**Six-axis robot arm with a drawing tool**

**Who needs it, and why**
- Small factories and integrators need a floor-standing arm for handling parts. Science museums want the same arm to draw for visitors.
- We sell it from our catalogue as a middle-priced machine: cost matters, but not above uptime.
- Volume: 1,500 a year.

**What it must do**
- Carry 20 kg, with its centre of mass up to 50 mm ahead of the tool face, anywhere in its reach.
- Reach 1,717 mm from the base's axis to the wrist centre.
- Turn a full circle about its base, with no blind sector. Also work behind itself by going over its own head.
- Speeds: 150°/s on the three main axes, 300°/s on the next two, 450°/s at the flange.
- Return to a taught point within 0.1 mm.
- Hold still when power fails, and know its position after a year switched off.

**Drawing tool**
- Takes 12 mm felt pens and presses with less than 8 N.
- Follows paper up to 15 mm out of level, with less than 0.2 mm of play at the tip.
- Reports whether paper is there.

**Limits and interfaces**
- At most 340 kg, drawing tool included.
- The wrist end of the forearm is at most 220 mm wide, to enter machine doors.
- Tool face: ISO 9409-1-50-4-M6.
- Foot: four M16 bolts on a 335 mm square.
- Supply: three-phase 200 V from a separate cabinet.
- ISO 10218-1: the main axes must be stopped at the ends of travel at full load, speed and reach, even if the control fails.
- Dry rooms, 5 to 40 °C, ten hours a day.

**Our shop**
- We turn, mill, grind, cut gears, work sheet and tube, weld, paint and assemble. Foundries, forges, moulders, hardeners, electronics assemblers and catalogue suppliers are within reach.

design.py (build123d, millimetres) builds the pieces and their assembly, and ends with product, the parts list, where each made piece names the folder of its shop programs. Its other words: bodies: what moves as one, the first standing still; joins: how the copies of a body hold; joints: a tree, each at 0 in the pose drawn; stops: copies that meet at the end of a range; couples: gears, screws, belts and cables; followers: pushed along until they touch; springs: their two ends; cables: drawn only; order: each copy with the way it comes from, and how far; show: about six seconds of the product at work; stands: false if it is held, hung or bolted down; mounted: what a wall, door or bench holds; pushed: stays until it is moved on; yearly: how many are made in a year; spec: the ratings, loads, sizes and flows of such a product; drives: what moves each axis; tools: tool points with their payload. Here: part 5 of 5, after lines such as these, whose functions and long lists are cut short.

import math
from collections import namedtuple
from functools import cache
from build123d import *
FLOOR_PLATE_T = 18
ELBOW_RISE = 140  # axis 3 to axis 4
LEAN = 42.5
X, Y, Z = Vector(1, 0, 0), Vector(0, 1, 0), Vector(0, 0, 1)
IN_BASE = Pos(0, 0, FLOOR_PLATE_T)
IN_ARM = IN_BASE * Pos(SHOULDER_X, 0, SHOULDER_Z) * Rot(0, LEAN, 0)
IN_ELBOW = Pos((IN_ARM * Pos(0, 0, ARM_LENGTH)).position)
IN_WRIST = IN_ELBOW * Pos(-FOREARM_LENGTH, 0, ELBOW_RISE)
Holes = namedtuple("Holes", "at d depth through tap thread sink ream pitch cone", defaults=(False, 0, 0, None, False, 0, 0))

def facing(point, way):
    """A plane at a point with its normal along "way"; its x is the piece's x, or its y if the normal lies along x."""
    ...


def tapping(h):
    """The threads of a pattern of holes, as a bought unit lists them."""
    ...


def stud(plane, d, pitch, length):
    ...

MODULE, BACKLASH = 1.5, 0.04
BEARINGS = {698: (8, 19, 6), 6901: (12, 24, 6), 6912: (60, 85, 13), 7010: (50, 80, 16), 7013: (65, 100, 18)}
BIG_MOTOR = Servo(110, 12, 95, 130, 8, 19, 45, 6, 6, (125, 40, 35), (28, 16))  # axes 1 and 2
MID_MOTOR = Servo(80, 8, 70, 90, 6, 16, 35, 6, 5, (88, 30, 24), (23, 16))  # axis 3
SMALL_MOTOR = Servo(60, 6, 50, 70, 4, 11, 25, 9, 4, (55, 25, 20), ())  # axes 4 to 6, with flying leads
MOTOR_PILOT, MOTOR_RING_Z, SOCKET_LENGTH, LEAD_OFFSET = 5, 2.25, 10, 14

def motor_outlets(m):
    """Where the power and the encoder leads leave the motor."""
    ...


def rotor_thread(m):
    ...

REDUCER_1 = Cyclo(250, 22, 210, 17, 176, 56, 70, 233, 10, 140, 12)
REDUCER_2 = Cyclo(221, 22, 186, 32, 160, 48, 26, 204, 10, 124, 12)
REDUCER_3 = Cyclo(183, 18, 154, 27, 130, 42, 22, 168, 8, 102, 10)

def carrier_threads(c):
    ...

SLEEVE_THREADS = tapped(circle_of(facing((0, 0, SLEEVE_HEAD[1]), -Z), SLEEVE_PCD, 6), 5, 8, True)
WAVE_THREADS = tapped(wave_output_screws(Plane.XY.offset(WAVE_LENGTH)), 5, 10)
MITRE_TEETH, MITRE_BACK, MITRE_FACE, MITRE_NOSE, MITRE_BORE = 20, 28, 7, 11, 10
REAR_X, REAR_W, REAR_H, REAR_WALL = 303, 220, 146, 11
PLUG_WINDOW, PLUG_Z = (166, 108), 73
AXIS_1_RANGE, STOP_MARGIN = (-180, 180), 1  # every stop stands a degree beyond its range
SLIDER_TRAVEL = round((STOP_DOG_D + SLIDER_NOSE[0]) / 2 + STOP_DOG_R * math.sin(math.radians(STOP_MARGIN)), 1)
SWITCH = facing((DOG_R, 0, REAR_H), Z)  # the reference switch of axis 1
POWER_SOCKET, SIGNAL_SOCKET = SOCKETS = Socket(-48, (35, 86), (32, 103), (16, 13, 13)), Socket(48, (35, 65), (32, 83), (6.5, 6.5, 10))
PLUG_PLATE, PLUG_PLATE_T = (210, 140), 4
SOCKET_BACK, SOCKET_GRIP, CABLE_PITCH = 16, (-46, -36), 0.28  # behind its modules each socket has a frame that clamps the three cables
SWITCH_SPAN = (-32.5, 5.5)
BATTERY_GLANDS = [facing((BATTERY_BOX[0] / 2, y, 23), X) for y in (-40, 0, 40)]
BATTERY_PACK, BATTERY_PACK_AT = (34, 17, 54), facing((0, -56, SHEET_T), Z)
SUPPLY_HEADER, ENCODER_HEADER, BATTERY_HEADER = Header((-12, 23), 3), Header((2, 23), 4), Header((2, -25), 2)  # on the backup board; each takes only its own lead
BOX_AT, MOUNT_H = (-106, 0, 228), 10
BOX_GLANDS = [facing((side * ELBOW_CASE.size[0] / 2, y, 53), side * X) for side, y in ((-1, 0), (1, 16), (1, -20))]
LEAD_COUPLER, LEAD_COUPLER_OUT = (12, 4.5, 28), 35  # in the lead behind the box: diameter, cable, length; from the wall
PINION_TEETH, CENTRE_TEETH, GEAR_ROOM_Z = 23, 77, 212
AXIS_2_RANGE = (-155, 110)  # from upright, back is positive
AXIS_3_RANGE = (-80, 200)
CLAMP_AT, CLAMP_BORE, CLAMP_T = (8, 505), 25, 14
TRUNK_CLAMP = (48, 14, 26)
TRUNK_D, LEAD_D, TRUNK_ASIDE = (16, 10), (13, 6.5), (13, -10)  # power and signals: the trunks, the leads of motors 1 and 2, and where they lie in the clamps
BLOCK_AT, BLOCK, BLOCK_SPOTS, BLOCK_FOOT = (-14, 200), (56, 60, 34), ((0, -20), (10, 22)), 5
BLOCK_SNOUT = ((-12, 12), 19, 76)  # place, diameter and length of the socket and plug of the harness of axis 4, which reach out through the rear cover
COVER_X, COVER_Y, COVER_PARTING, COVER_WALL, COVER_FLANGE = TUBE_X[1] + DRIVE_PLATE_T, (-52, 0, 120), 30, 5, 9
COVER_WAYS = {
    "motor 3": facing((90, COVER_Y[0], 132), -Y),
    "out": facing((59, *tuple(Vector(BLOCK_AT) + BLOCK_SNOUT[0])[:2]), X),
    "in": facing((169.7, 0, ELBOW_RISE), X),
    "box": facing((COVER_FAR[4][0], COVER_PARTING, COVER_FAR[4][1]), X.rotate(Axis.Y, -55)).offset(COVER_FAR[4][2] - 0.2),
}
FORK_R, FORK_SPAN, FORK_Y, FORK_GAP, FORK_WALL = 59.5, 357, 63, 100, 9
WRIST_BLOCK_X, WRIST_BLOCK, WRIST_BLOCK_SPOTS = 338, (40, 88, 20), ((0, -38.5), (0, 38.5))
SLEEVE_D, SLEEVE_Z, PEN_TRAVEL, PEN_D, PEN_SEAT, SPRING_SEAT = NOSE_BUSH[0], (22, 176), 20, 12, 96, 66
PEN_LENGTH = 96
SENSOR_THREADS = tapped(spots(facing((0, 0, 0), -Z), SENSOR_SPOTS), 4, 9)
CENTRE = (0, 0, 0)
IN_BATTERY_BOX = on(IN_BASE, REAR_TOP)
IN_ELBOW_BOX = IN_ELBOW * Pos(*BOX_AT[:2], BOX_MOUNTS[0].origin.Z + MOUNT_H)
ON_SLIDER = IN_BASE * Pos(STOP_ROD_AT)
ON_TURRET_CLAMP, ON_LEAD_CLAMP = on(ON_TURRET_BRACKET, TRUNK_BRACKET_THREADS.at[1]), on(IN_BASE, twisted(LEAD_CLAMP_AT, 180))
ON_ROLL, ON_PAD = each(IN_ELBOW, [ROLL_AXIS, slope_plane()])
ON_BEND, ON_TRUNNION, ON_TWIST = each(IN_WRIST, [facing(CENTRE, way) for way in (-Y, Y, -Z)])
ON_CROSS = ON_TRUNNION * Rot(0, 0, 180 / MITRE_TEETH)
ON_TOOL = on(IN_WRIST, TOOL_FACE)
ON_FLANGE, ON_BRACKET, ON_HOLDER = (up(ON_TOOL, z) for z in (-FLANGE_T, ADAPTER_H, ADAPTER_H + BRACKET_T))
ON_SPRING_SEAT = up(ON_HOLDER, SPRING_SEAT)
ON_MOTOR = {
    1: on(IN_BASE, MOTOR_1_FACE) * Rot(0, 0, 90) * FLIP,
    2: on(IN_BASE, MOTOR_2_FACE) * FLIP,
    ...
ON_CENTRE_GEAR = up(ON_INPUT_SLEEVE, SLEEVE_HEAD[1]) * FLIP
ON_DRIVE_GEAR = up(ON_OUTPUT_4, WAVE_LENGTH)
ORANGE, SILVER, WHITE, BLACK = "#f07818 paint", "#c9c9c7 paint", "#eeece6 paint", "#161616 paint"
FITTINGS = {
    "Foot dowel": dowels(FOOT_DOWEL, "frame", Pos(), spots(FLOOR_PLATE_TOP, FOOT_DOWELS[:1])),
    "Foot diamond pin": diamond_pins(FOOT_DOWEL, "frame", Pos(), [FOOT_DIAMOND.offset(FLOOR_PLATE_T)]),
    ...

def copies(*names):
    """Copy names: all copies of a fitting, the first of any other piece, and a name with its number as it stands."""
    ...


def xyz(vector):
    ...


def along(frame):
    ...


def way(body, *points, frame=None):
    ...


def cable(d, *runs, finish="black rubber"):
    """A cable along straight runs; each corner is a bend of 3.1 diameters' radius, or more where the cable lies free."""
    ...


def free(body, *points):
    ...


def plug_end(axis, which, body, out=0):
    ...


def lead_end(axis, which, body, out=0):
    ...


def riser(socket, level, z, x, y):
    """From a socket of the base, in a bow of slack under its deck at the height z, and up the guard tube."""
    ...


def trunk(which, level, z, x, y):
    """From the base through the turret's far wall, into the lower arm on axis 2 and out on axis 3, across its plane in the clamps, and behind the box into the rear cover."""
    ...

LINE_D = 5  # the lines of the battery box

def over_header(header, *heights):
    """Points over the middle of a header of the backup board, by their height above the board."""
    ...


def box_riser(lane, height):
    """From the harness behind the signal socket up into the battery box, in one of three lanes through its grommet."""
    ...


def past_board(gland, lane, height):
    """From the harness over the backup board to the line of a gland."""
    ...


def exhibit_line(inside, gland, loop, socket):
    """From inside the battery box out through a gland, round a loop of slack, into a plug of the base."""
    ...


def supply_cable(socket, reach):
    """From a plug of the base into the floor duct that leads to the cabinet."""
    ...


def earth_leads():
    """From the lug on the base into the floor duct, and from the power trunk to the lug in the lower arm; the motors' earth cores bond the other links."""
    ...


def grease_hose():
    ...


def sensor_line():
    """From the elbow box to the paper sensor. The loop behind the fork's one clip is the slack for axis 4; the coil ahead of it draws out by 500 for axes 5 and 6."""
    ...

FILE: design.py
def cables():
    power, signal = 0, 1
    block_top, out, entry = COVER_X + BLOCK[2], COVER_WAYS["out"].origin, COVER_WAYS["motor 3"].origin
    box_way, box_floor = COVER_WAYS["box"], BOX_AT[2] + 13
    rear_glands = [(IN_ELBOW.inverse() * IN_ELBOW_BOX * p.location).position for p in BOX_GLANDS[1:]]
    coupler = rear_glands[0] + X * LEAD_COUPLER_OUT
    clamp_x, clamp_z = CLAMP_AT
    box_lead = lambda aside: way("elbow", (block_top, 10.5, 200 + aside), (68, 10.5, 200 + aside), tuple(box_way.offset(-26).origin + Y * aside))
    fork_block = lambda x, z: way("forearm", (x, -FORK_Y, z))
    clamped = lambda which, *heights: way("turret", *((TRUNK_ASIDE[which], -z, TRUNK_CLAMP[2] / 2) for z in heights), frame=ON_LEAD_CLAMP)
    socket_back = REAR_X + PLUG_PLATE_T - SOCKET_BACK
    in_battery_box = lambda *points: way("frame", *map(tuple, points), frame=IN_BATTERY_BOX)
    pack_top = BATTERY_PACK_AT.offset(BATTERY_PACK[2]).origin
    floor = 4 - FLOOR_PLATE_T
    return [
        cable(LEAD_D[power], riser(POWER_SOCKET, 0, 24, 10, 9), way("turret", (10, 9, 282)), clamped(power, -41, 45), plug_end(1, 0, "turret")),
        cable(LEAD_D[signal], riser(SIGNAL_SOCKET, 0, 20, 0.5, -1), way("turret", (0.5, -1, 308)), clamped(signal, -30, 82.5), plug_end(1, 1, "turret", 24), plug_end(1, 1, "turret")),
        cable(LEAD_D[power], riser(POWER_SOCKET, 1, 37.5, 11, -7), way("turret", (11, -7, 262), (48, -6, 330), (48, -6, 470), (clamp_x + 4, -70, clamp_z + 3)), plug_end(2, 0, "turret", 56), plug_end(2, 0, "turret")),
        cable(LEAD_D[signal], riser(SIGNAL_SOCKET, -1, 12, -1, -14), way("turret", (-1, -14, 262), (28, -14, 330), (28, -14, 462), (clamp_x, -70, clamp_z - 9), (clamp_x, -202.5, clamp_z - 10)), plug_end(2, 1, "turret")),
        trunk(power, -1, 9, -11.5, 2),
        trunk(signal, 1, 30, -3, 14.3),
        cable(7, way("elbow", (34, -22, 170), (34, -22, entry.Z), (entry.X - 3.2, -22, entry.Z), (entry.X - 3.2, -151, entry.Z)), plug_end(3, 0, "elbow", 27), plug_end(3, 0, "elbow")),
        cable(6, way("elbow", (26, -14, 170), (26, -14, entry.Z - 8), (entry.X + 3.6, -14, entry.Z), (entry.X + 3.6, -178, entry.Z)), plug_end(3, 1, "elbow", 36), plug_end(3, 1, "elbow")),
        cable(4, lead_end(4, 0, "elbow"), lead_end(4, 0, "elbow", 27), way("elbow", (block_top, 11, 181.6))),
        cable(3.5, lead_end(4, 1, "elbow"), lead_end(4, 1, "elbow", 24), way("elbow", (76, 11, 173), (block_top, 11, 173))),
        cable(14, way("elbow", (COVER_X + BLOCK_SNOUT[2], out.Y, out.Z), (110, out.Y, out.Z), (214, -36, 222), (214, 0, ELBOW_RISE), (20, 0, ELBOW_RISE)), way("forearm", (WRIST_BLOCK_X, 0, 0)), fork_block(WRIST_BLOCK_X, 0)),
        cable(4, lead_end(5, 0, "forearm"), lead_end(5, 0, "forearm", 16), way("forearm", (237, -44, 14), (326, -44, 14)), fork_block(326, 14)),
        cable(3.5, lead_end(5, 1, "forearm"), lead_end(5, 1, "forearm", 20), way("forearm", (237, -44, -14), (326, -44, -14)), fork_block(326, -14)),
        cable(4, lead_end(6, 0, "forearm"), lead_end(6, 0, "forearm", 20), fork_block(341, -14)),
        cable(3.5, lead_end(6, 1, "forearm"), lead_end(6, 1, "forearm", 24), fork_block(341, 14)),
        cable(4.5, box_lead(3.5), way("elbow", tuple(box_way.offset(40).origin + Y * 3.5)), free("elbow", (215, 24, 306)), way("elbow", (70, 16, coupler.Z), tuple(coupler + X * (LEAD_COUPLER[2] - 2)))),
        cable(4.5, way("elbow", tuple(coupler + X * 2), (-70, 16, coupler.Z), (-70, 16, box_floor))),
        cable(6, box_lead(-3), way("elbow", tuple(box_way.offset(30).origin - Y * 3), (100, -20, 252), (45, -20, rear_glands[1].Z), (-70, -20, rear_glands[1].Z), (-70, -20, box_floor))),
        sensor_line(),
        cable(2.5, in_battery_box(pack_top, pack_top + Z * 10), over_header(BATTERY_HEADER, 56, 1.5)),
        cable(LINE_D, over_header(ENCODER_HEADER, 1.5, 44), box_riser(1, 54)[::-1]),
        cable(4, way("frame", (SWITCH.origin.X, 0, REAR_H + SWITCH_SPAN[0]), (SWITCH.origin.X, 0, PLUG_Z + 27.5), (255, 38, PLUG_Z + 27.5), (socket_back, 38, PLUG_Z + 27.5))),
        exhibit_line(past_board(0, 0, 44), 0, [(380, -60, 128), (560, -130, 95), (790, -210, floor), (560, -215, floor), (385, -130, 10)], 0),
        exhibit_line(past_board(1, -1, 34), 1, [(385, -10, 116), (550, -100, 80), (760, -185, 0), (550, -130, 30), (440, -150, 20), (379, -120, PLUG_Z - 12)], 0),
        exhibit_line(over_header(SUPPLY_HEADER, 7) + in_battery_box(BATTERY_GLANDS[2].offset(-24).origin), 2, [(380, 50, 130), (455, 20, 105), (455, -5, 40), (379, -15, 40)], 1),
        supply_cable(0, 64),
        supply_cable(1, 84),
        *earth_leads(),
        grease_hose(),
    ]


# ---------------------------------------------------------------- the product


def made(folder, material, finish, **words):
    return {"folder": folder, "material": material, "finish": finish, **words}


def bought(name, material, finish, grams=None, threads=()):
    return {"bought": name, "material": material, "finish": finish} | ({"grams": grams} if grams else {}) | ({"threads": list(threads)} if threads else {})


def servo(size, m, rating, grams):
    name = f"AC servo motor {rating}, 200 V, with shaft seal, 24 V brake and absolute encoder"
    sockets = [[stud(p, d, 1, SOCKET_LENGTH)] for p, d in zip(motor_outlets(m), m.sockets)] or [(), ()]
    threads = [(), tapping(rotor_thread(m)), *sockets]
    finishes = [BLACK, "steel", BLACK, "black plastic"]
    return {f"{size} {part}": bought(name, "steel C45", *rest) for part, *rest in zip(("stator", "rotor", "brake", "encoder"), finishes, grams, threads)}


def cycloidal(joint, c, rating, grams, input_threads=()):
    name = f"cycloidal reducer with main bearing, {rating}"
    threads = [(), tapping(carrier_threads(c)), input_threads]
    return {f"{joint} reducer {part}": bought(name, "bearing steel 100Cr6", "steel", *rest) for part, *rest in zip(("case", "carrier", "input"), grams, threads)}


def strain_wave(names, ratio):
    name = f"strain wave reducer with sealed crossed-roller bearing, size 25, {ratio}:1"
    return {part: bought(name, "alloy steel 42CrMo4", "steel", *rest) for part, *rest in zip(names, (620, 330, 130), ((), tapping(WAVE_THREADS), ()))}


def bearing(name, number):
    d, outer, width = BEARINGS[number]
    kind = "angular-contact ball" if number > 7000 else "ball"
    entry = {"bought": f"BEARING {number}"} if d < 20 else bought(f"sealed {kind} bearing {number}, {d} x {outer} x {width}", "bearing steel 100Cr6", "steel")
    return {f"{name} bearing {half}": entry for half in ("inner", "outer")}


def plug(thread, rating, grams):
    return bought(f"keyed round plug M{thread}, {rating}", "zinc", BLACK, grams, tapping(Holes([facing(CENTRE, -Z)], 0, 0, tap=thread, thread=SOCKET_LENGTH - 1, pitch=1)))


def motor(axis, *parts):
    size, number = {1: ("Large", 1), 2: ("Large", 2), 3: ("Medium", 1)}.get(axis, ("Small", axis - 3))
    return [f"{size} {part}-{number}" for part in parts or ("stator", "brake", "encoder", "rotor")]


def motor_case(axis):
    return motor(axis)[:3]


def rings(name, *numbers):
    return [f"{name} bearing {half}-{k}" for k in numbers or (1,) for half in ("inner", "outer")]


def put(heading, travel, *names):
    return [{"put": copies(*names), "from": xyz(heading), "travel": travel}]


def start(*names):
    return [{"put": copies(*names)}]


def fit(*names):
    """Steps for fittings, one for each direction that their copies come from."""
    steps = []
    for name in names:
        by_way = {}
        for copy, place in zip(copies(name), FITTINGS[name].places):
            by_way.setdefault(tuple(xyz(along(place))), []).append(copy)
        steps += [{"put": these, "from": list(heading), "travel": FITTINGS[name].travel} for heading, these in by_way.items()]
    return steps


def fit_sideways(name, axis):
    """Steps for fittings that come in from the side, toward an axis, and then go home."""
    steps = []
    for copy, place in zip(copies(name), FITTINGS[name].places):
        outward = place.position - axis.position
        outward = (outward - along(axis) * outward.dot(along(axis))).normalized()
        steps.append({"put": [copy], "path": [xyz(along(place) * FITTINGS[name].travel), xyz(outward * 90)]})
    return steps


def group(name, heading, travel, *steps):
    """Built aside, then put in as one."""
    return [{"group": name, "steps": [step for run in steps for step in run]}, *put(heading, travel, "@" + name)]


def pressed(name, *hosts):
    """Each copy of a fitting is pressed into its host."""
    these = copies(name)
    return [[copy, host, "press"] for copy, host in zip(these, copies(*hosts) * len(these))]


def hinge(name, carrier, moves, frame, heading=None, **words):
    return {"name": name, "type": "hinge", "on": carrier, "moves": moves, "at": xyz(frame.position), "axis": xyz(heading or along(frame)), **words}


def reduced(follows, drive, ratio, *between):
    return {"follows": follows, "drive": drive, "ratio": ratio, "between": copies(*between), "unit": True}


def drive(axis, rated, peak, speed, **words):
    return {"joint": f"axis {axis}", "by": motor(axis, "stator", "rotor"), "rated": rated, "peak": peak, "speed": speed, "brake": True, **words}


def pose(seconds, *angles, pen=0):
    return {"move": {f"axis {k + 1}": angle for k, angle in enumerate(angles)} | {"pen": pen}, "seconds": seconds}


def belt_steps(heading, belt, *numbers):
    """The belt slips over both pulleys before their outer flanges go on."""
    pair = lambda name, travel: [step for k in numbers for step in put(heading, travel, f"{name}-{k}")]
    return pair("Pulley", 20) + put(heading, 15, belt) + pair("Pulley flange", 10)


def box_steps(name, board):
    box = group(name.lower(), Z, 20, start(name), fit(f"{name} clinch nut", f"{name} standoff"))
    return box + fit(f"{name} screw") + put(Z, 125, board) + fit(f"{name} board screw", f"{name} gland", f"{name} gland nut")


IRON, CAST_ALLOY, ALLOY, SHEET, MILD = "cast iron", "aluminium A356", "aluminium 6061-T6", "steel DC01", "mild steel S235"
GEAR_STEEL, SHAFT_STEEL, ACETAL = "case-hardening steel 16MnCr5", "alloy steel 42CrMo4", "acetal (POM)"
POWER_CONNECTOR = "rectangular connector size 16 B, modular insert with 9 poles of 40 A, 17 of 10 A and earth, 250 V, socket and plug"
SIGNAL_CONNECTOR = "rectangular connector size 10 B, modular insert with 51 poles of 10 A and earth, 160 V, socket and plug"

PIECES = {
    "Floor plate": made("floor_plate", MILD, WHITE),
    "Base": made("base", IRON, ORANGE),
    "Guard tube": made("guard_tube", GEAR_STEEL, "steel"),
    "Lower liner": made("lower_liner", ACETAL, "white plastic"),
    "Upper liner": made("upper_liner", ACETAL, "white plastic"),
    "Stop slider": made("stop_slider", GEAR_STEEL, "blackened steel"),
    "Plug plate": made("plug_plate", MILD, ORANGE),
    "Battery box": made("battery_box", SHEET, ORANGE),
    "Battery lid": made("battery_lid", SHEET, ORANGE),
    "Backup board": made("backup_board", "FR4", "green"),
    "Turret": made("turret", "ductile iron", ORANGE),
    "Centre gear": made("centre_gear", GEAR_STEEL, "steel"),
    "Pinion": made("pinion", GEAR_STEEL, "steel"),
    "Limit dog": made("limit_dog", SHAFT_STEEL, "blackened steel"),
    "Stop dog": made("stop_dog", GEAR_STEEL, ORANGE),
    "Harness strap": made("harness_strap", MILD, ORANGE),
    "Lower arm": made("lower_arm", CAST_ALLOY, SILVER),
    "Arm cap": made("arm_cap", CAST_ALLOY, SILVER),
    "Shoulder load ring": made("shoulder_load_ring", "steel C45", "blackened steel"),
    "Elbow load ring": made("elbow_load_ring", "steel C45", "blackened steel"),
    "Elbow housing": made("elbow_housing", CAST_ALLOY, ORANGE),
    "Grease baffle": made("grease_baffle", ALLOY, "aluminium"),
    "Elbow stop block": made("elbow_stop_block", MILD, "zinc steel"),
    "Trunk bracket": made("trunk_bracket", MILD, "zinc steel"),
    "Drive plate": made("drive_plate", ALLOY, ORANGE),
    "Rear cover": made("rear_cover", CAST_ALLOY, ORANGE),
    "Elbow box": made("elbow_box", SHEET, ORANGE),
    "Elbow lid": made("elbow_lid", SHEET, ORANGE),
    "Tool board": made("tool_board", "FR4", "green"),
    "Drive gear": made("drive_gear", GEAR_STEEL, "steel"),
    "Roll gear": made("roll_gear", GEAR_STEEL, "steel"),
    "Scissor gear": made("scissor_gear", GEAR_STEEL, "steel"),
    "Roll shaft": made("roll_shaft", SHAFT_STEEL, "steel"),
    "Roll cap": made("roll_cap", "steel C45", ORANGE),
    "Forearm tube": made("forearm_tube", ALLOY, ORANGE),
    "Fork": made("fork", CAST_ALLOY, SILVER),
    "Side gasket": made("side_gasket", "rubber NBR", "grey rubber"),
    "Side cover": made("side_cover", CAST_ALLOY, SILVER),
    "Motor plate": made("motor_plate", MILD, "zinc steel"),
    "Pulley": made("pulley", ALLOY, "aluminium"),
    "Pulley flange": made("pulley_flange", SHEET, "zinc steel"),
    "Input cap": made("input_cap", ALLOY, "aluminium"),
    "Bend shaft": made("bend_shaft", SHAFT_STEEL, "steel"),
    "Wrist body": made("wrist_body", CAST_ALLOY, ORANGE),
    "Trunnion": made("trunnion", "aluminium 7075-T6", "aluminium"),
    "Cross shaft": made("cross_shaft", SHAFT_STEEL, "steel"),
    "Twist shaft": made("twist_shaft", SHAFT_STEEL, "steel"),
    "Bearing plate": made("bearing_plate", ALLOY, "aluminium"),
    "Tool flange": made("tool_flange", SHAFT_STEEL, "steel"),
    "Tool adapter": made("tool_adapter", ALLOY, "aluminium"),
    "Sensor bracket": made("sensor_bracket", "aluminium 5052-H32", "aluminium"),
    "Pen holder": made("pen_holder", ALLOY, "aluminium"),
    "Pen spring": made("pen_spring", "spring steel", "steel"),
    "Foot plate": made("foot_plate", "aluminium 5052-H32", "aluminium"),
    "Pen sleeve": made("pen_sleeve", ALLOY, "#4a4696 anodised aluminium"),
    **servo("Large", BIG_MOTOR, "2.5 kW", (5000, 1900, 1300, 300)),
    **servo("Medium", MID_MOTOR, "1 kW", (2100, 800, 550, 150)),
    **servo("Small", SMALL_MOTOR, "200 W", (720, 230, 280, 70)),
    **cycloidal("Turret", REDUCER_1, "hollow, 1,176 N m, tilting moment 3,920 N m, 36.75:1", (8000, 10300, 1200), tapping(SLEEVE_THREADS)),
    **cycloidal("Shoulder", REDUCER_2, "1,078 N m, 153:1", (5500, 8100, 400)),
    **cycloidal("Elbow", REDUCER_3, "412 N m, 153:1", (3600, 5000, 470)),
    **strain_wave(("Circular spline", "Flexspline", "Wave generator"), 80),
    **strain_wave(("Twist circular spline", "Twist flexspline", "Twist wave generator"), 50),
    **bearing("Front", 7013), **bearing("Rear", 7010), **bearing("Trunnion", 6912), **bearing("Shaft", 6901), **bearing("Pilot", 698),
    "Mitre gear": bought(f"hardened mitre gear, module {MODULE}, {MITRE_TEETH} teeth, keyed bore {MITRE_BORE}", SHAFT_STEEL, "blackened steel"),
    "Bend belt": bought("toothed belt HTD 500-5M-9", "rubber CR", "black rubber"),
    "Twist belt": bought("toothed belt HTD 700-5M-9", "rubber CR", "black rubber"),
    "Power socket": bought(POWER_CONNECTOR, "aluminium A380", "#8c8c8a paint", 260),
    "Power plug": bought(POWER_CONNECTOR, "aluminium A380", "#4a4a4a paint", 300),
    "Base socket": bought(SIGNAL_CONNECTOR, "aluminium A380", "#8c8c8a paint", 190),
    "Base plug": bought(SIGNAL_CONNECTOR, "aluminium A380", "#4a4a4a paint", 220),
    "Large plug": plug(28, "630 V 45 A", 110),
    "Medium plug": plug(23, "630 V 30 A", 70),
    "Small plug": plug(16, "60 V 3 A", 20),
    "Elbow connector": bought("connector frame with coded plugs, 4 poles of 25 A and 44 of 10 A, 250 V", "PA6", "black plastic", 170),
    "Fork connector": bought("connector frame with coded plugs, 24 poles of 6 A, 250 V", "PA6", "black plastic", 60),
    "Zone switch": bought("inductive proximity switch M12, 24 V", "brass C360", "nickel", 25, [stud(Plane.XY.offset(SWITCH_SPAN[0]), 12, 1, SWITCH_SPAN[1] - SWITCH_SPAN[0])]),
    "Battery pack": bought("lithium primary pack 3.6 V 5.2 Ah with fuse and plug", "ABS", "blue plastic", 50),
    "Cable clamp": bought(f"cable clamp {CLAMP_BORE}", "PA6", "light grey plastic"),
    "Cable clip": bought("screw-down cable clip 7", "PA6", "black plastic"),
    "Lid catch": bought("lid catch plate 37 x 22", "PA6", "black plastic"),
    "Filler plug": bought("oil filler plug M20x1.5 with bonded seal", "steel C45", "blackened steel", threads=[stud(facing(CENTRE, -Z), 20, 1.5, 12)]),
    "Elbow pad": bought("urethane bumper pad 84 x 62 x 12", "TPU", "black rubber"),
    "Paper sensor": bought("optical distance sensor 24 V 50 mA", "PC", "#b9bcc0 plastic", 70, tapping(SENSOR_THREADS)),
    "Pen": bought(f"felt pen {PEN_D} x {PEN_LENGTH}", "PP", "#c8c8c8 plastic", 15),
    **{name: fitting.entry for name, fitting in FITTINGS.items()},
}

BODIES = {
    "frame": ["Floor plate", "Base", "Turret reducer carrier"],
    "stop slider": ["Stop slider"],
    "turret": [
        "Turret", "Turret reducer case", "Shoulder reducer case", "Limit dog", "Stop dog", "Upper liner", "Trunk bracket-2", "Harness strap", "Cable clamp", *motor_case(1), *motor_case(2),
        "Large plug-1", "Large plug-2", "Small plug-1", "Small plug-2",
    ],
    "centre gear": ["Centre gear", "Turret reducer input"],
    "rotor 1": [*motor(1, "rotor"), "Pinion"],
    "rotor 2": [*motor(2, "rotor"), "Shoulder reducer input"],
    "lower arm": ["Lower arm", "Shoulder reducer carrier", "Elbow reducer carrier", "Arm cap-1", "Arm cap-2", "Shoulder load ring", "Elbow load ring"],
    "elbow": [
        "Elbow housing", "Elbow reducer case", *motor_case(3), *motor_case(4), "Medium plug", "Small plug-3", "Filler plug", "Elbow pad", "Drive plate", "Elbow connector",
        "Grease baffle", "Elbow stop block", "Trunk bracket",
        "Rear cover", "Elbow box", "Elbow lid", "Lid catch-1", "Lid catch-2", "Tool board", "Circular spline-1", "Roll cap", "Front bearing outer", "Rear bearing outer",
    ],
    "rotor 3": [*motor(3, "rotor"), "Elbow reducer input"],
    "rotor 4": [*motor(4, "rotor"), "Wave generator-1"],
    "drive gear": ["Drive gear", "Flexspline-1"],
    "forearm": [
        "Fork", "Forearm tube", "Roll shaft", "Roll gear", "Scissor gear", "Front bearing inner", "Rear bearing inner", *motor_case(5), *motor_case(6), "Bend belt", "Twist belt", "Fork connector",
        *(f"{name}-{k}" for name in ("Side gasket", "Side cover", "Motor plate") for k in (1, 2)), "Cable clip-2",
        "Input cap", "Circular spline-2", "Shaft bearing outer-1", "Trunnion bearing outer",
    ],
    "rotor 5": [*motor(5, "rotor"), "Pulley-1", "Pulley flange-1"],
    "input 5": ["Bend shaft", "Wave generator-2", "Pulley-2", "Pulley flange-2", "Shaft bearing inner-1", "Pilot bearing inner"],
    "rotor 6": [*motor(6, "rotor"), "Pulley-3", "Pulley flange-3"],
    "wrist": [
        "Wrist body", "Flexspline-2", "Trunnion", "Bearing plate", "Twist circular spline", "Trunnion bearing inner", "Pilot bearing outer",
        *(f"Shaft bearing outer-{k}" for k in range(2, 6)),
    ],
    "cross shaft": ["Cross shaft", "Mitre gear-1", "Pulley-4", "Pulley flange-4", "Shaft bearing inner-2", "Shaft bearing inner-3"],
    "input 6": ["Twist shaft", "Mitre gear-2", "Twist wave generator", "Shaft bearing inner-4", "Shaft bearing inner-5"],
    "flange": ["Tool flange", "Twist flexspline", "Tool adapter", "Sensor bracket", "Paper sensor", "Pen holder", "Pen spring", "Foot plate", "Cable clip-1"],
    "pen": ["Pen sleeve", "Pen"],
}

SHAFT_SEATS = [("Bend shaft", "Input cap"), *[("Cross shaft", "Trunnion")] * 2, *[("Twist shaft", "Bearing plate")] * 2]
JOINS = [
    *pressed("Battery box clinch nut", "Battery box"), *pressed("Battery box standoff", "Battery box"), *pressed("Battery box grommet", "Base"),
    *pressed("Elbow box clinch nut", "Elbow box"), *pressed("Elbow box standoff", "Elbow box"),
    *pressed("Turret seal", "Turret"), *pressed("Front roll seal", "Roll cap"), *pressed("Rear roll seal", "Elbow housing"),
    *pressed("Grease baffle", "Elbow housing"), *pressed("Baffle seal", "Grease baffle"), *pressed("Bend seal", "Input cap"), *pressed("Cross seal", "Trunnion"),
    *pressed("Turret grommet", "Turret"), *pressed("Arm cap grommet", "Arm cap-1", "Arm cap-2"), *pressed("Rear cover grommet", "Rear cover"),
    *pressed("Foot dowel", "Floor plate"), *pressed("Foot diamond pin", "Floor plate"),
    *pressed("Base carrier dowel", "Turret reducer carrier"), *pressed("Shoulder carrier dowel", "Shoulder reducer carrier"),
    *pressed("Elbow carrier dowel", "Elbow reducer carrier"), *pressed("Elbow stop dowel", "Elbow housing"), *pressed("Mesh dowel", "Elbow housing"),
    *pressed("Forearm tube dowel", "Forearm tube"), *pressed("Forearm grommet", "Forearm tube"), *pressed("Tool dowel", "Tool adapter"), *pressed("Roll gear", "Roll shaft"),
    *pressed("Stop dog", "Turret"), *pressed("Upper liner", "Turret"), *pressed("Crash tube", "Stop rod"), *pressed("Scissor spring", "Roll gear"),
    *pressed("Stem bush", "Pen holder"), *pressed("Nose bush", "Pen holder"),
    *pressed("Front bearing inner", "Roll shaft"), *pressed("Front bearing outer", "Roll cap"), *pressed("Rear bearing inner", "Roll shaft"), *pressed("Rear bearing outer", "Roll cap"),
    *pressed("Trunnion bearing inner", "Trunnion"), *pressed("Trunnion bearing outer", "Fork"), *pressed("Pilot bearing inner", "Bend shaft"), *pressed("Pilot bearing outer", "Wrist body"),
    *(join for k, seats in enumerate(SHAFT_SEATS) for ring_name, seat in zip(rings("Shaft", k + 1), seats) for join in pressed(ring_name, seat)),
    *(copies(clip, shaft) + ["snap"] for clip, shaft in (
        ("Roll gear circlip", "Roll shaft"), ("Bend shaft circlip", "Bend shaft"), ("Trunnion circlip", "Trunnion"),
    )),
]

WRIST_STEPS = [
    start("Fork"),
    group("wrist body", -X, 130, start("Wrist body"), put(-Y, 30, *rings("Pilot")), fit("Wrist grease plug", "Bend output ring", "Trunnion ring")),
    group(
        "bend reducer", -Y, 70,
        start("Bend shaft"), fit("Bend generator key"), put(Y, 50, "Wave generator-2"), fit("Bend shaft circlip"), put(Y, 50, "Circular spline-2", "Flexspline-2"),
        group("input cap", -Y, 30, start("Input cap"), put(Y, 20, *rings("Shaft", 1)), fit("Bend seal", "Bend grease plug", "Input cap ring")), fit("Bend reducer screw", "Bend pulley key"),
    ),
    fit("Input cap screw", "Wrist screw"),
    group(
        "trunnion", Y, 70,
        start("Trunnion"),
        group(
            "cross shaft", -Y, 65,
            start("Cross shaft"), put(-Y, 30, *rings("Shaft", 2)), fit("Cross mitre shim", "Cross mitre key"), put(-Y, 20, "Mitre gear-1"), fit("Cross mitre washer", "Cross mitre screw"),
        ),
        put(Y, 35, "Cross seal"), put(Y, 30, *rings("Shaft", 3)), fit("Cross pulley key"),
    ),
    fit("Trunnion screw"), put(Y, 35, *rings("Trunnion")), fit("Trunnion circlip"),
    group(
        "twist input", -Z, 95,
        start("Bearing plate"), fit("Bearing plate ring", "Twist reducer ring"),
        group(
            "twist shaft", Z, 50,
            start("Twist shaft"), put(Z, 30, *rings("Shaft", 4)), fit("Twist mitre shim", "Twist mitre key"), put(Z, 20, "Mitre gear-2"), fit("Twist mitre washer", "Twist mitre screw"),
        ),
        put(-Z, 30, *rings("Shaft", 5)), fit("Twist generator shim", "Twist generator key"), put(-Z, 20, "Twist wave generator"), fit("Twist generator washer", "Twist generator screw"),
    ),
    put(-Z, 45, "Twist circular spline", "Twist flexspline"), fit("Twist reducer screw", "Twist reducer short screw"),
    group("tool flange", -Z, 10, start("Tool flange"), fit("Flange ring")), fit("Flange screw", "Flange grease plug"),
]
FOREARM_STEPS = [
    *WRIST_STEPS,
    group("motor 5", -Y, 110, start(*motor(5)), put(-Y, 30, "Motor plate-1"), fit("Bend motor screw")),
    group("motor 6", Y, 110, start(*motor(6)), put(Y, 30, "Motor plate-2"), fit("Twist motor screw")),
    belt_steps(-Y, "Bend belt", 1, 2), fit("Bend motor end screw", "Bend pulley screw"),
    belt_steps(Y, "Twist belt", 3, 4), fit("Twist motor end screw", "Cross pulley screw"),
    fit("Motor plate washer", "Motor plate screw"),  # tightened with the belts drawn taut
    put(-Y, 10, "Fork connector"), fit("Fork connector screw"),
    group("forearm tube", X, 50, start("Forearm tube"), fit("Forearm tube dowel", "Forearm grommet")), fit("Forearm tube screw"), put(X, 20, "Roll shaft"), fit("Roll shaft screw"),
    group("roll cap", X, 270, start("Roll cap"), put(-X, 45, *rings("Front")), put(-X, 15, "Front roll seal")),
    put(X, 165, *rings("Rear")), fit("Roll nut", "Roll gear key"), group("roll gear", X, 95, start("Roll gear"), fit("Scissor spring")), put(X, 65, "Scissor gear"), fit("Roll gear circlip"),
]
ORDER = [
    start("Floor plate"), fit("Foot dowel", "Foot diamond pin"),
    group(
        "pedestal", Z, 30,
        start("Turret"), put(-Z, 90, "Upper liner"), fit("Turret seal"), put(-Z, 25, "Stop dog"),
        group(
            "turret reducer", -Z, 50,
            start("Turret reducer case", "Turret reducer carrier", "Turret reducer input"), fit("Turret reducer ring", "Base carrier dowel"), put(Z, 10, "Centre gear"), fit("Centre gear screw"),
        ),
        fit("Turret reducer screw"), put(-Z, 20, "Limit dog"), fit("Dog screw"),
        group("base", -Z, 60, start("Base"), put(Z, 40, "Zone switch"), fit("Switch nut", "Base carrier ring", "Grease hose end", "Grease outlet plug")),
        fit("Base carrier screw", "Guard tube ring"), put(-Z, 245, "Guard tube"), fit("Guard tube screw"), put(-Z, 170, "Lower liner"), fit("Liner screw"),
    ),
    fit_sideways("Foot washer", IN_BASE), fit_sideways("Foot bolt", IN_BASE), fit("Earth lug", "Earth screw"),
    put(Y, 45, "Crash tube-1"), put(Y, 45, "Crash tube-2"), put(Y, 55, "Stop slider"), fit("Stop rod", "Stop rod screw"),
    group("plug plate", X, 55, start("Plug plate"), put(X, 55, "Power socket", "Power plug"), put(X, 55, "Base socket", "Base plug"), fit("Socket screw")), fit("Plug plate screw"),
    box_steps("Battery box", "Backup board"), fit("Battery box grommet"), put(Z, 75, "Battery pack"), fit("Battery screw"), put(Z, 25, "Battery lid"), fit("Battery box lid screw"),
    fit("Turret grommet", "Grease plug", "Lead clamp", "Lead clamp screw"), put(Y, 125, "Trunk bracket-2"), fit("Turret bracket screw", "Turret trunk clamp", "Turret trunk clamp screw"),
    group("motor 1", Z, 130, start(*motor(1)), fit("Turret motor ring"), put(-Z, 45, "Pinion"), fit("Pinion washer", "Pinion screw"), put(Y, 15, "Large plug-1", "Small plug-1")),
    fit("Turret motor screw", "Eyebolt"), put(Z, 40, "Harness strap"), fit("Strap screw"), put(-Y, 10, "Cable clamp"), fit("Clamp screw"),
    group("shoulder reducer", Y, 80, start("Shoulder reducer case", "Shoulder reducer carrier"), fit("Shoulder reducer ring", "Shoulder carrier dowel")), fit("Shoulder reducer screw"),
    fit("Front stop buffer", "Back stop buffer", "Stop buffer screw"),
    group("lower arm", Y, 25, start("Lower arm"), fit("Arm hub ring", "Arm grease plug", "Arm earth lug", "Arm earth screw")), put(Y, 100, "Shoulder load ring"), fit("Shoulder carrier screw"),
    group("motor 2", -Y, 95, start(*motor(2)), fit("Shoulder motor ring"), put(Y, 45, "Shoulder reducer input"), fit("Shoulder gear screw"), put(X, 15, "Large plug-2", "Small plug-2")),
    fit("Shoulder motor screw"),
    group(
        "elbow", -Y, 40,
        start("Elbow housing"), group("baffle", Y, 90, start("Grease baffle"), fit("Baffle seal")),
        group("elbow reducer", Y, 70, start("Elbow reducer case", "Elbow reducer carrier"), fit("Elbow reducer ring", "Elbow carrier dowel")), fit("Elbow reducer screw"),
        fit("Elbow stop dowel", "Mesh dowel"), group("elbow stop", Y, 25, start("Elbow stop block"), fit("Elbow stop buffer", "Elbow stop buffer screw")), fit("Elbow stop screw"),
        group("motor 3", -Y, 130, start(*motor(3)), fit("Elbow motor ring"), put(Y, 35, "Elbow reducer input"), fit("Elbow gear screw"), put(X, 15, "Medium plug", "Small plug-3")),
        fit("Elbow motor screw"), put(-Y, 15, "Filler plug"), put(along(ON_PAD), 10, "Elbow pad"), fit("Elbow pad screw", "Elbow grease plug", "Box mount"),
    ),
    put(Y, 100, "Elbow load ring"), fit("Elbow carrier screw"), put(Y, 10, "Arm cap-1", "Arm cap-2"), fit("Arm cap screw", "Arm cap grommet"),
    group("forearm", -X, 265, *FOREARM_STEPS), fit_sideways("Roll cap screw", ON_ROLL), put(X, 25, "Rear roll seal"),
    group(
        "roll drive", X, 60,
        start("Drive plate"), fit("Roll motor ring", "Roll grease plug"), put(X, 30, *motor(4)), fit("Roll motor screw"), put(-X, 20, "Wave generator-1"), fit("Roll motor washer", "Roll motor end screw"),
        put(-X, 30, "Circular spline-1", "Flexspline-1"), fit("Roll reducer screw"), put(-X, 10, "Drive gear"), fit("Drive gear screw"),
    ),
    fit("Jack screw", "Drive plate screw"), put(X, 10, "Elbow connector"), fit("Elbow connector screw", "Trunk entry", "Trunk entry screw"),
    group("rear cover", X, 110, start("Rear cover"), fit("Rear cover grommet")), fit("Rear cover screw"),
    put(-Y, 10, "Side gasket-1"), put(Y, 10, "Side gasket-2"), put(-Y, 35, "Side cover-1"), put(Y, 35, "Side cover-2"), fit("Side cover screw"),
    put(Z, 10, "Cable clip-2"), fit("Cable clip screw"), put(Y, 15, "Trunk bracket"), fit("Trunk bracket screw", "Trunk clamp", "Trunk clamp screw"),
    box_steps("Elbow box", "Tool board"), put(Z, 30, "Elbow lid"), put(Y, 10, "Lid catch-1"), put(-Y, 10, "Lid catch-2"), fit("Elbow box lid screw", "Lead coupler"),
    group("adapter", -Z, 15, start("Tool adapter"), fit("Tool dowel")), fit("Adapter screw"),
    group("bracket", -Z, 10, start("Sensor bracket"), put(Z, 10, "Paper sensor"), put(Z, 10, "Cable clip-1"), fit("Sensor screw", "Tool clip screw")),
    group("pen holder", -Z, 10, start("Pen holder"), fit("Stem bush")), fit("Holder screw"),
    put(-Z, 110, "Pen spring"), put(-Z, 90, "Pen sleeve"), fit("Nose bush"), put(-Z, 75, "Foot plate"), fit("Foot plate screw"), put(-Z, 85, "Pen"), fit("Pen screw"),
]

SHOULDER_RANGE = [angle - LEAN for angle in AXIS_2_RANGE]
ELBOW_RANGE = [angle + LEAN for angle in AXIS_3_RANGE]
BEND_RANGE = [angle + 90 for angle in (-140, 140)]

product = {
    "name": "Six-axis industrial robot arm, 20 kg, 1,717 mm, with a pen holder",
    "yearly": 1500,
    "pieces": PIECES,
    "bodies": {body: copies(*names, *(name for name, fitting in FITTINGS.items() if fitting.body == body)) for body, names in BODIES.items()},
    "joins": JOINS,

    "joints": [
        hinge("axis 1", "frame", "turret", IN_BASE, range=list(AXIS_1_RANGE)),
        hinge("axis 2", "turret", "lower arm", IN_ARM, Y, range=SHOULDER_RANGE),
        hinge("axis 3", "lower arm", "elbow", IN_ELBOW, Y, range=ELBOW_RANGE),
        hinge("axis 4", "elbow", "forearm", ON_ROLL, range=[-200, 200]),
        hinge("axis 5", "forearm", "wrist", IN_WRIST, Y, range=BEND_RANGE),
        hinge("axis 6", "wrist", "flange", ON_TOOL, Z, range=[-360, 360]),
        hinge("centre gear", "turret", "centre gear", ON_CENTRE_GEAR),
        hinge("rotor 1", "turret", "rotor 1", ON_MOTOR[1], Z),
        hinge("rotor 2", "turret", "rotor 2", ON_MOTOR[2]),
        hinge("rotor 3", "elbow", "rotor 3", ON_MOTOR[3]),
        hinge("drive gear", "elbow", "drive gear", ON_DRIVE_GEAR, X),
        hinge("rotor 4", "elbow", "rotor 4", ON_MOTOR[4], X),
        hinge("input 5", "forearm", "input 5", ON_BEND, Y),
        hinge("rotor 5", "forearm", "rotor 5", ON_MOTOR[5], Y),
        hinge("input 6", "wrist", "input 6", ON_TWIST, Z),
        hinge("cross shaft", "wrist", "cross shaft", ON_CROSS),
        hinge("rotor 6", "forearm", "rotor 6", ON_MOTOR[6]),
        {"name": "pen", "type": "slide", "on": "flange", "moves": "pen", "at": xyz(ON_SPRING_SEAT.position), "axis": xyz(Z), "range": [0, PEN_TRAVEL]},
        {"name": "stop slider", "type": "slide", "on": "frame", "moves": "stop slider", "at": xyz(ON_SLIDER.position), "axis": xyz(X), "range": [-SLIDER_TRAVEL, SLIDER_TRAVEL]},
    ],
    "stops": [
        {"joint": "pen", "at": 0, "between": copies("Pen sleeve", "Nose bush")},
        {"joint": "pen", "at": PEN_TRAVEL, "between": copies("Pen sleeve", "Pen holder")},
        {"joint": "stop slider", "at": SLIDER_TRAVEL, "between": copies("Stop slider", "Crash tube-2")},
        {"joint": "stop slider", "at": -SLIDER_TRAVEL, "between": copies("Stop slider", "Crash tube-1")},
    ],
    "followers": [{"joint": "stop slider", "between": copies("Stop slider", "Stop dog"), "pushed": True}],
    "couples": [
        reduced("centre gear", "axis 1", -36.75, "Turret reducer input", "Turret reducer carrier"),
        {"follows": "rotor 1", "drive": "centre gear", "ratio": -CENTRE_TEETH / PINION_TEETH, "between": copies("Pinion", "Centre gear")},
        reduced("rotor 2", "axis 2", 153, "Shoulder reducer input", "Shoulder reducer carrier"),
        reduced("rotor 3", "axis 3", -153, "Elbow reducer input", "Elbow reducer carrier"),
        {"follows": "drive gear", "drive": "axis 4", "ratio": -1, "between": copies("Drive gear", "Roll gear")},
        reduced("rotor 4", "drive gear", -80, "Wave generator-1", "Flexspline-1"),
        reduced("input 5", "axis 5", -80, "Wave generator-2", "Flexspline-2"),
        {"follows": "rotor 5", "drive": "input 5", "between": copies("Pulley-1", "Pulley-2"), "belt": "Bend belt-1"},
        reduced("input 6", "axis 6", -50, "Twist wave generator", "Twist flexspline"),
        {"follows": "cross shaft", "drive": "input 6", "ratio": 1, "between": copies("Mitre gear-1", "Mitre gear-2")},
        {"follows": "rotor 6", "drive": "cross shaft", "between": copies("Pulley-3", "Pulley-4"), "belt": "Twist belt-1"},
    ],
    "drives": [
        drive(1, 810, 2400, 170), drive(2, 1035, 2695, 170), drive(3, 412, 1029, 175),
        drive(4, 40, 96, 355), drive(5, 40, 96, 345), drive(6, 24, 69, 525, **{"with": "axis 5"}),
    ],
    "tools": [{"on": "Tool flange-1", "at": xyz(ON_TOOL.position), "payload_kg": 20}],
    "springs": [{"copy": "Pen spring-1", "from": ["flange", xyz(ON_HOLDER.position)], "to": ["pen", xyz(ON_SPRING_SEAT.position)]}],
    # Rails, all from the controller's cabinet through the two plugs of the base:
    #   200 V three-phase from its six servo drivers. Motors 1 and 2: 13.8 A, 40 A peak, each by 40 A poles, its own 13 mm cable (4 x 2.5 mm2 and a brake pair) and a 45 A plug.
    #     Motor 3: 6 A, 18 A peak, by 40 A poles, the 16 mm trunk, 25 A poles of the elbow connector, the 7 mm lead and a 30 A plug.
    #     Motors 4 to 6: 1.6 A, 5 A peak, by 10 A poles and the same trunk; then the flying leads of motor 4, and the 14 mm harness through axis 4 to the fork connector and the leads of motors 5 and 6.
    #   24 V, 3.5 A, from the brake relay: six spring-applied brakes, in their motors' power cables.
    #   5 V, 1 A, by the thin line from the signal plug and through the backup board: six absolute encoders, on two 6.5 mm cables, the 10 mm trunk and the leads beyond it.
    #   3.6 V, 0.3 mA, from the battery pack through that board: the encoders' turn counters. Nothing else feeds this line, so the encoders warn of a low cell.
    #   24 V, 0.5 A, from the I/O card: the zone switch, by which the controller checks its count of axis 1 whenever the dog passes, and by the 10 mm trunk the fused tool board, which feeds the paper sensor on the coiled line.
    #     The tool board's supply and its signal take the two thin lines from the power plug, which pass through the battery box into the harness.
    #   Earth: the lug on the base, both plugs' hoods, a core in each motor's power cable, and a lead from the power trunk to the lug in the lower arm.
    # Stop buttons and the door switch open the cabinet's two contactors: the drivers lose power and the brakes close.
    "cables": cables(),
    "order": [step for run in ORDER for step in run],
    "show": [
        pose(1, 0, -14, -2, 0, 16, 0, pen=6),
        pose(0.7, 14, -22, 3, 0, 19, -14, pen=6),
        pose(0.9, -14, -22, 3, 0, 19, 14, pen=6),
        pose(0.7, 0, -14, -2, 0, 16, 0, pen=6),
        pose(1.4, 70, -30, 45, 60, 150, 120),
        pose(1.3, 0, 0, 0, 0, 0, 0),
    ],
    "spec": {"grams": 305000, "volts": 200, "mates": [["Tool flange-1", "PCD 50"]]},
    "stands": False,
    "mounted": ["Floor plate-1"],
}
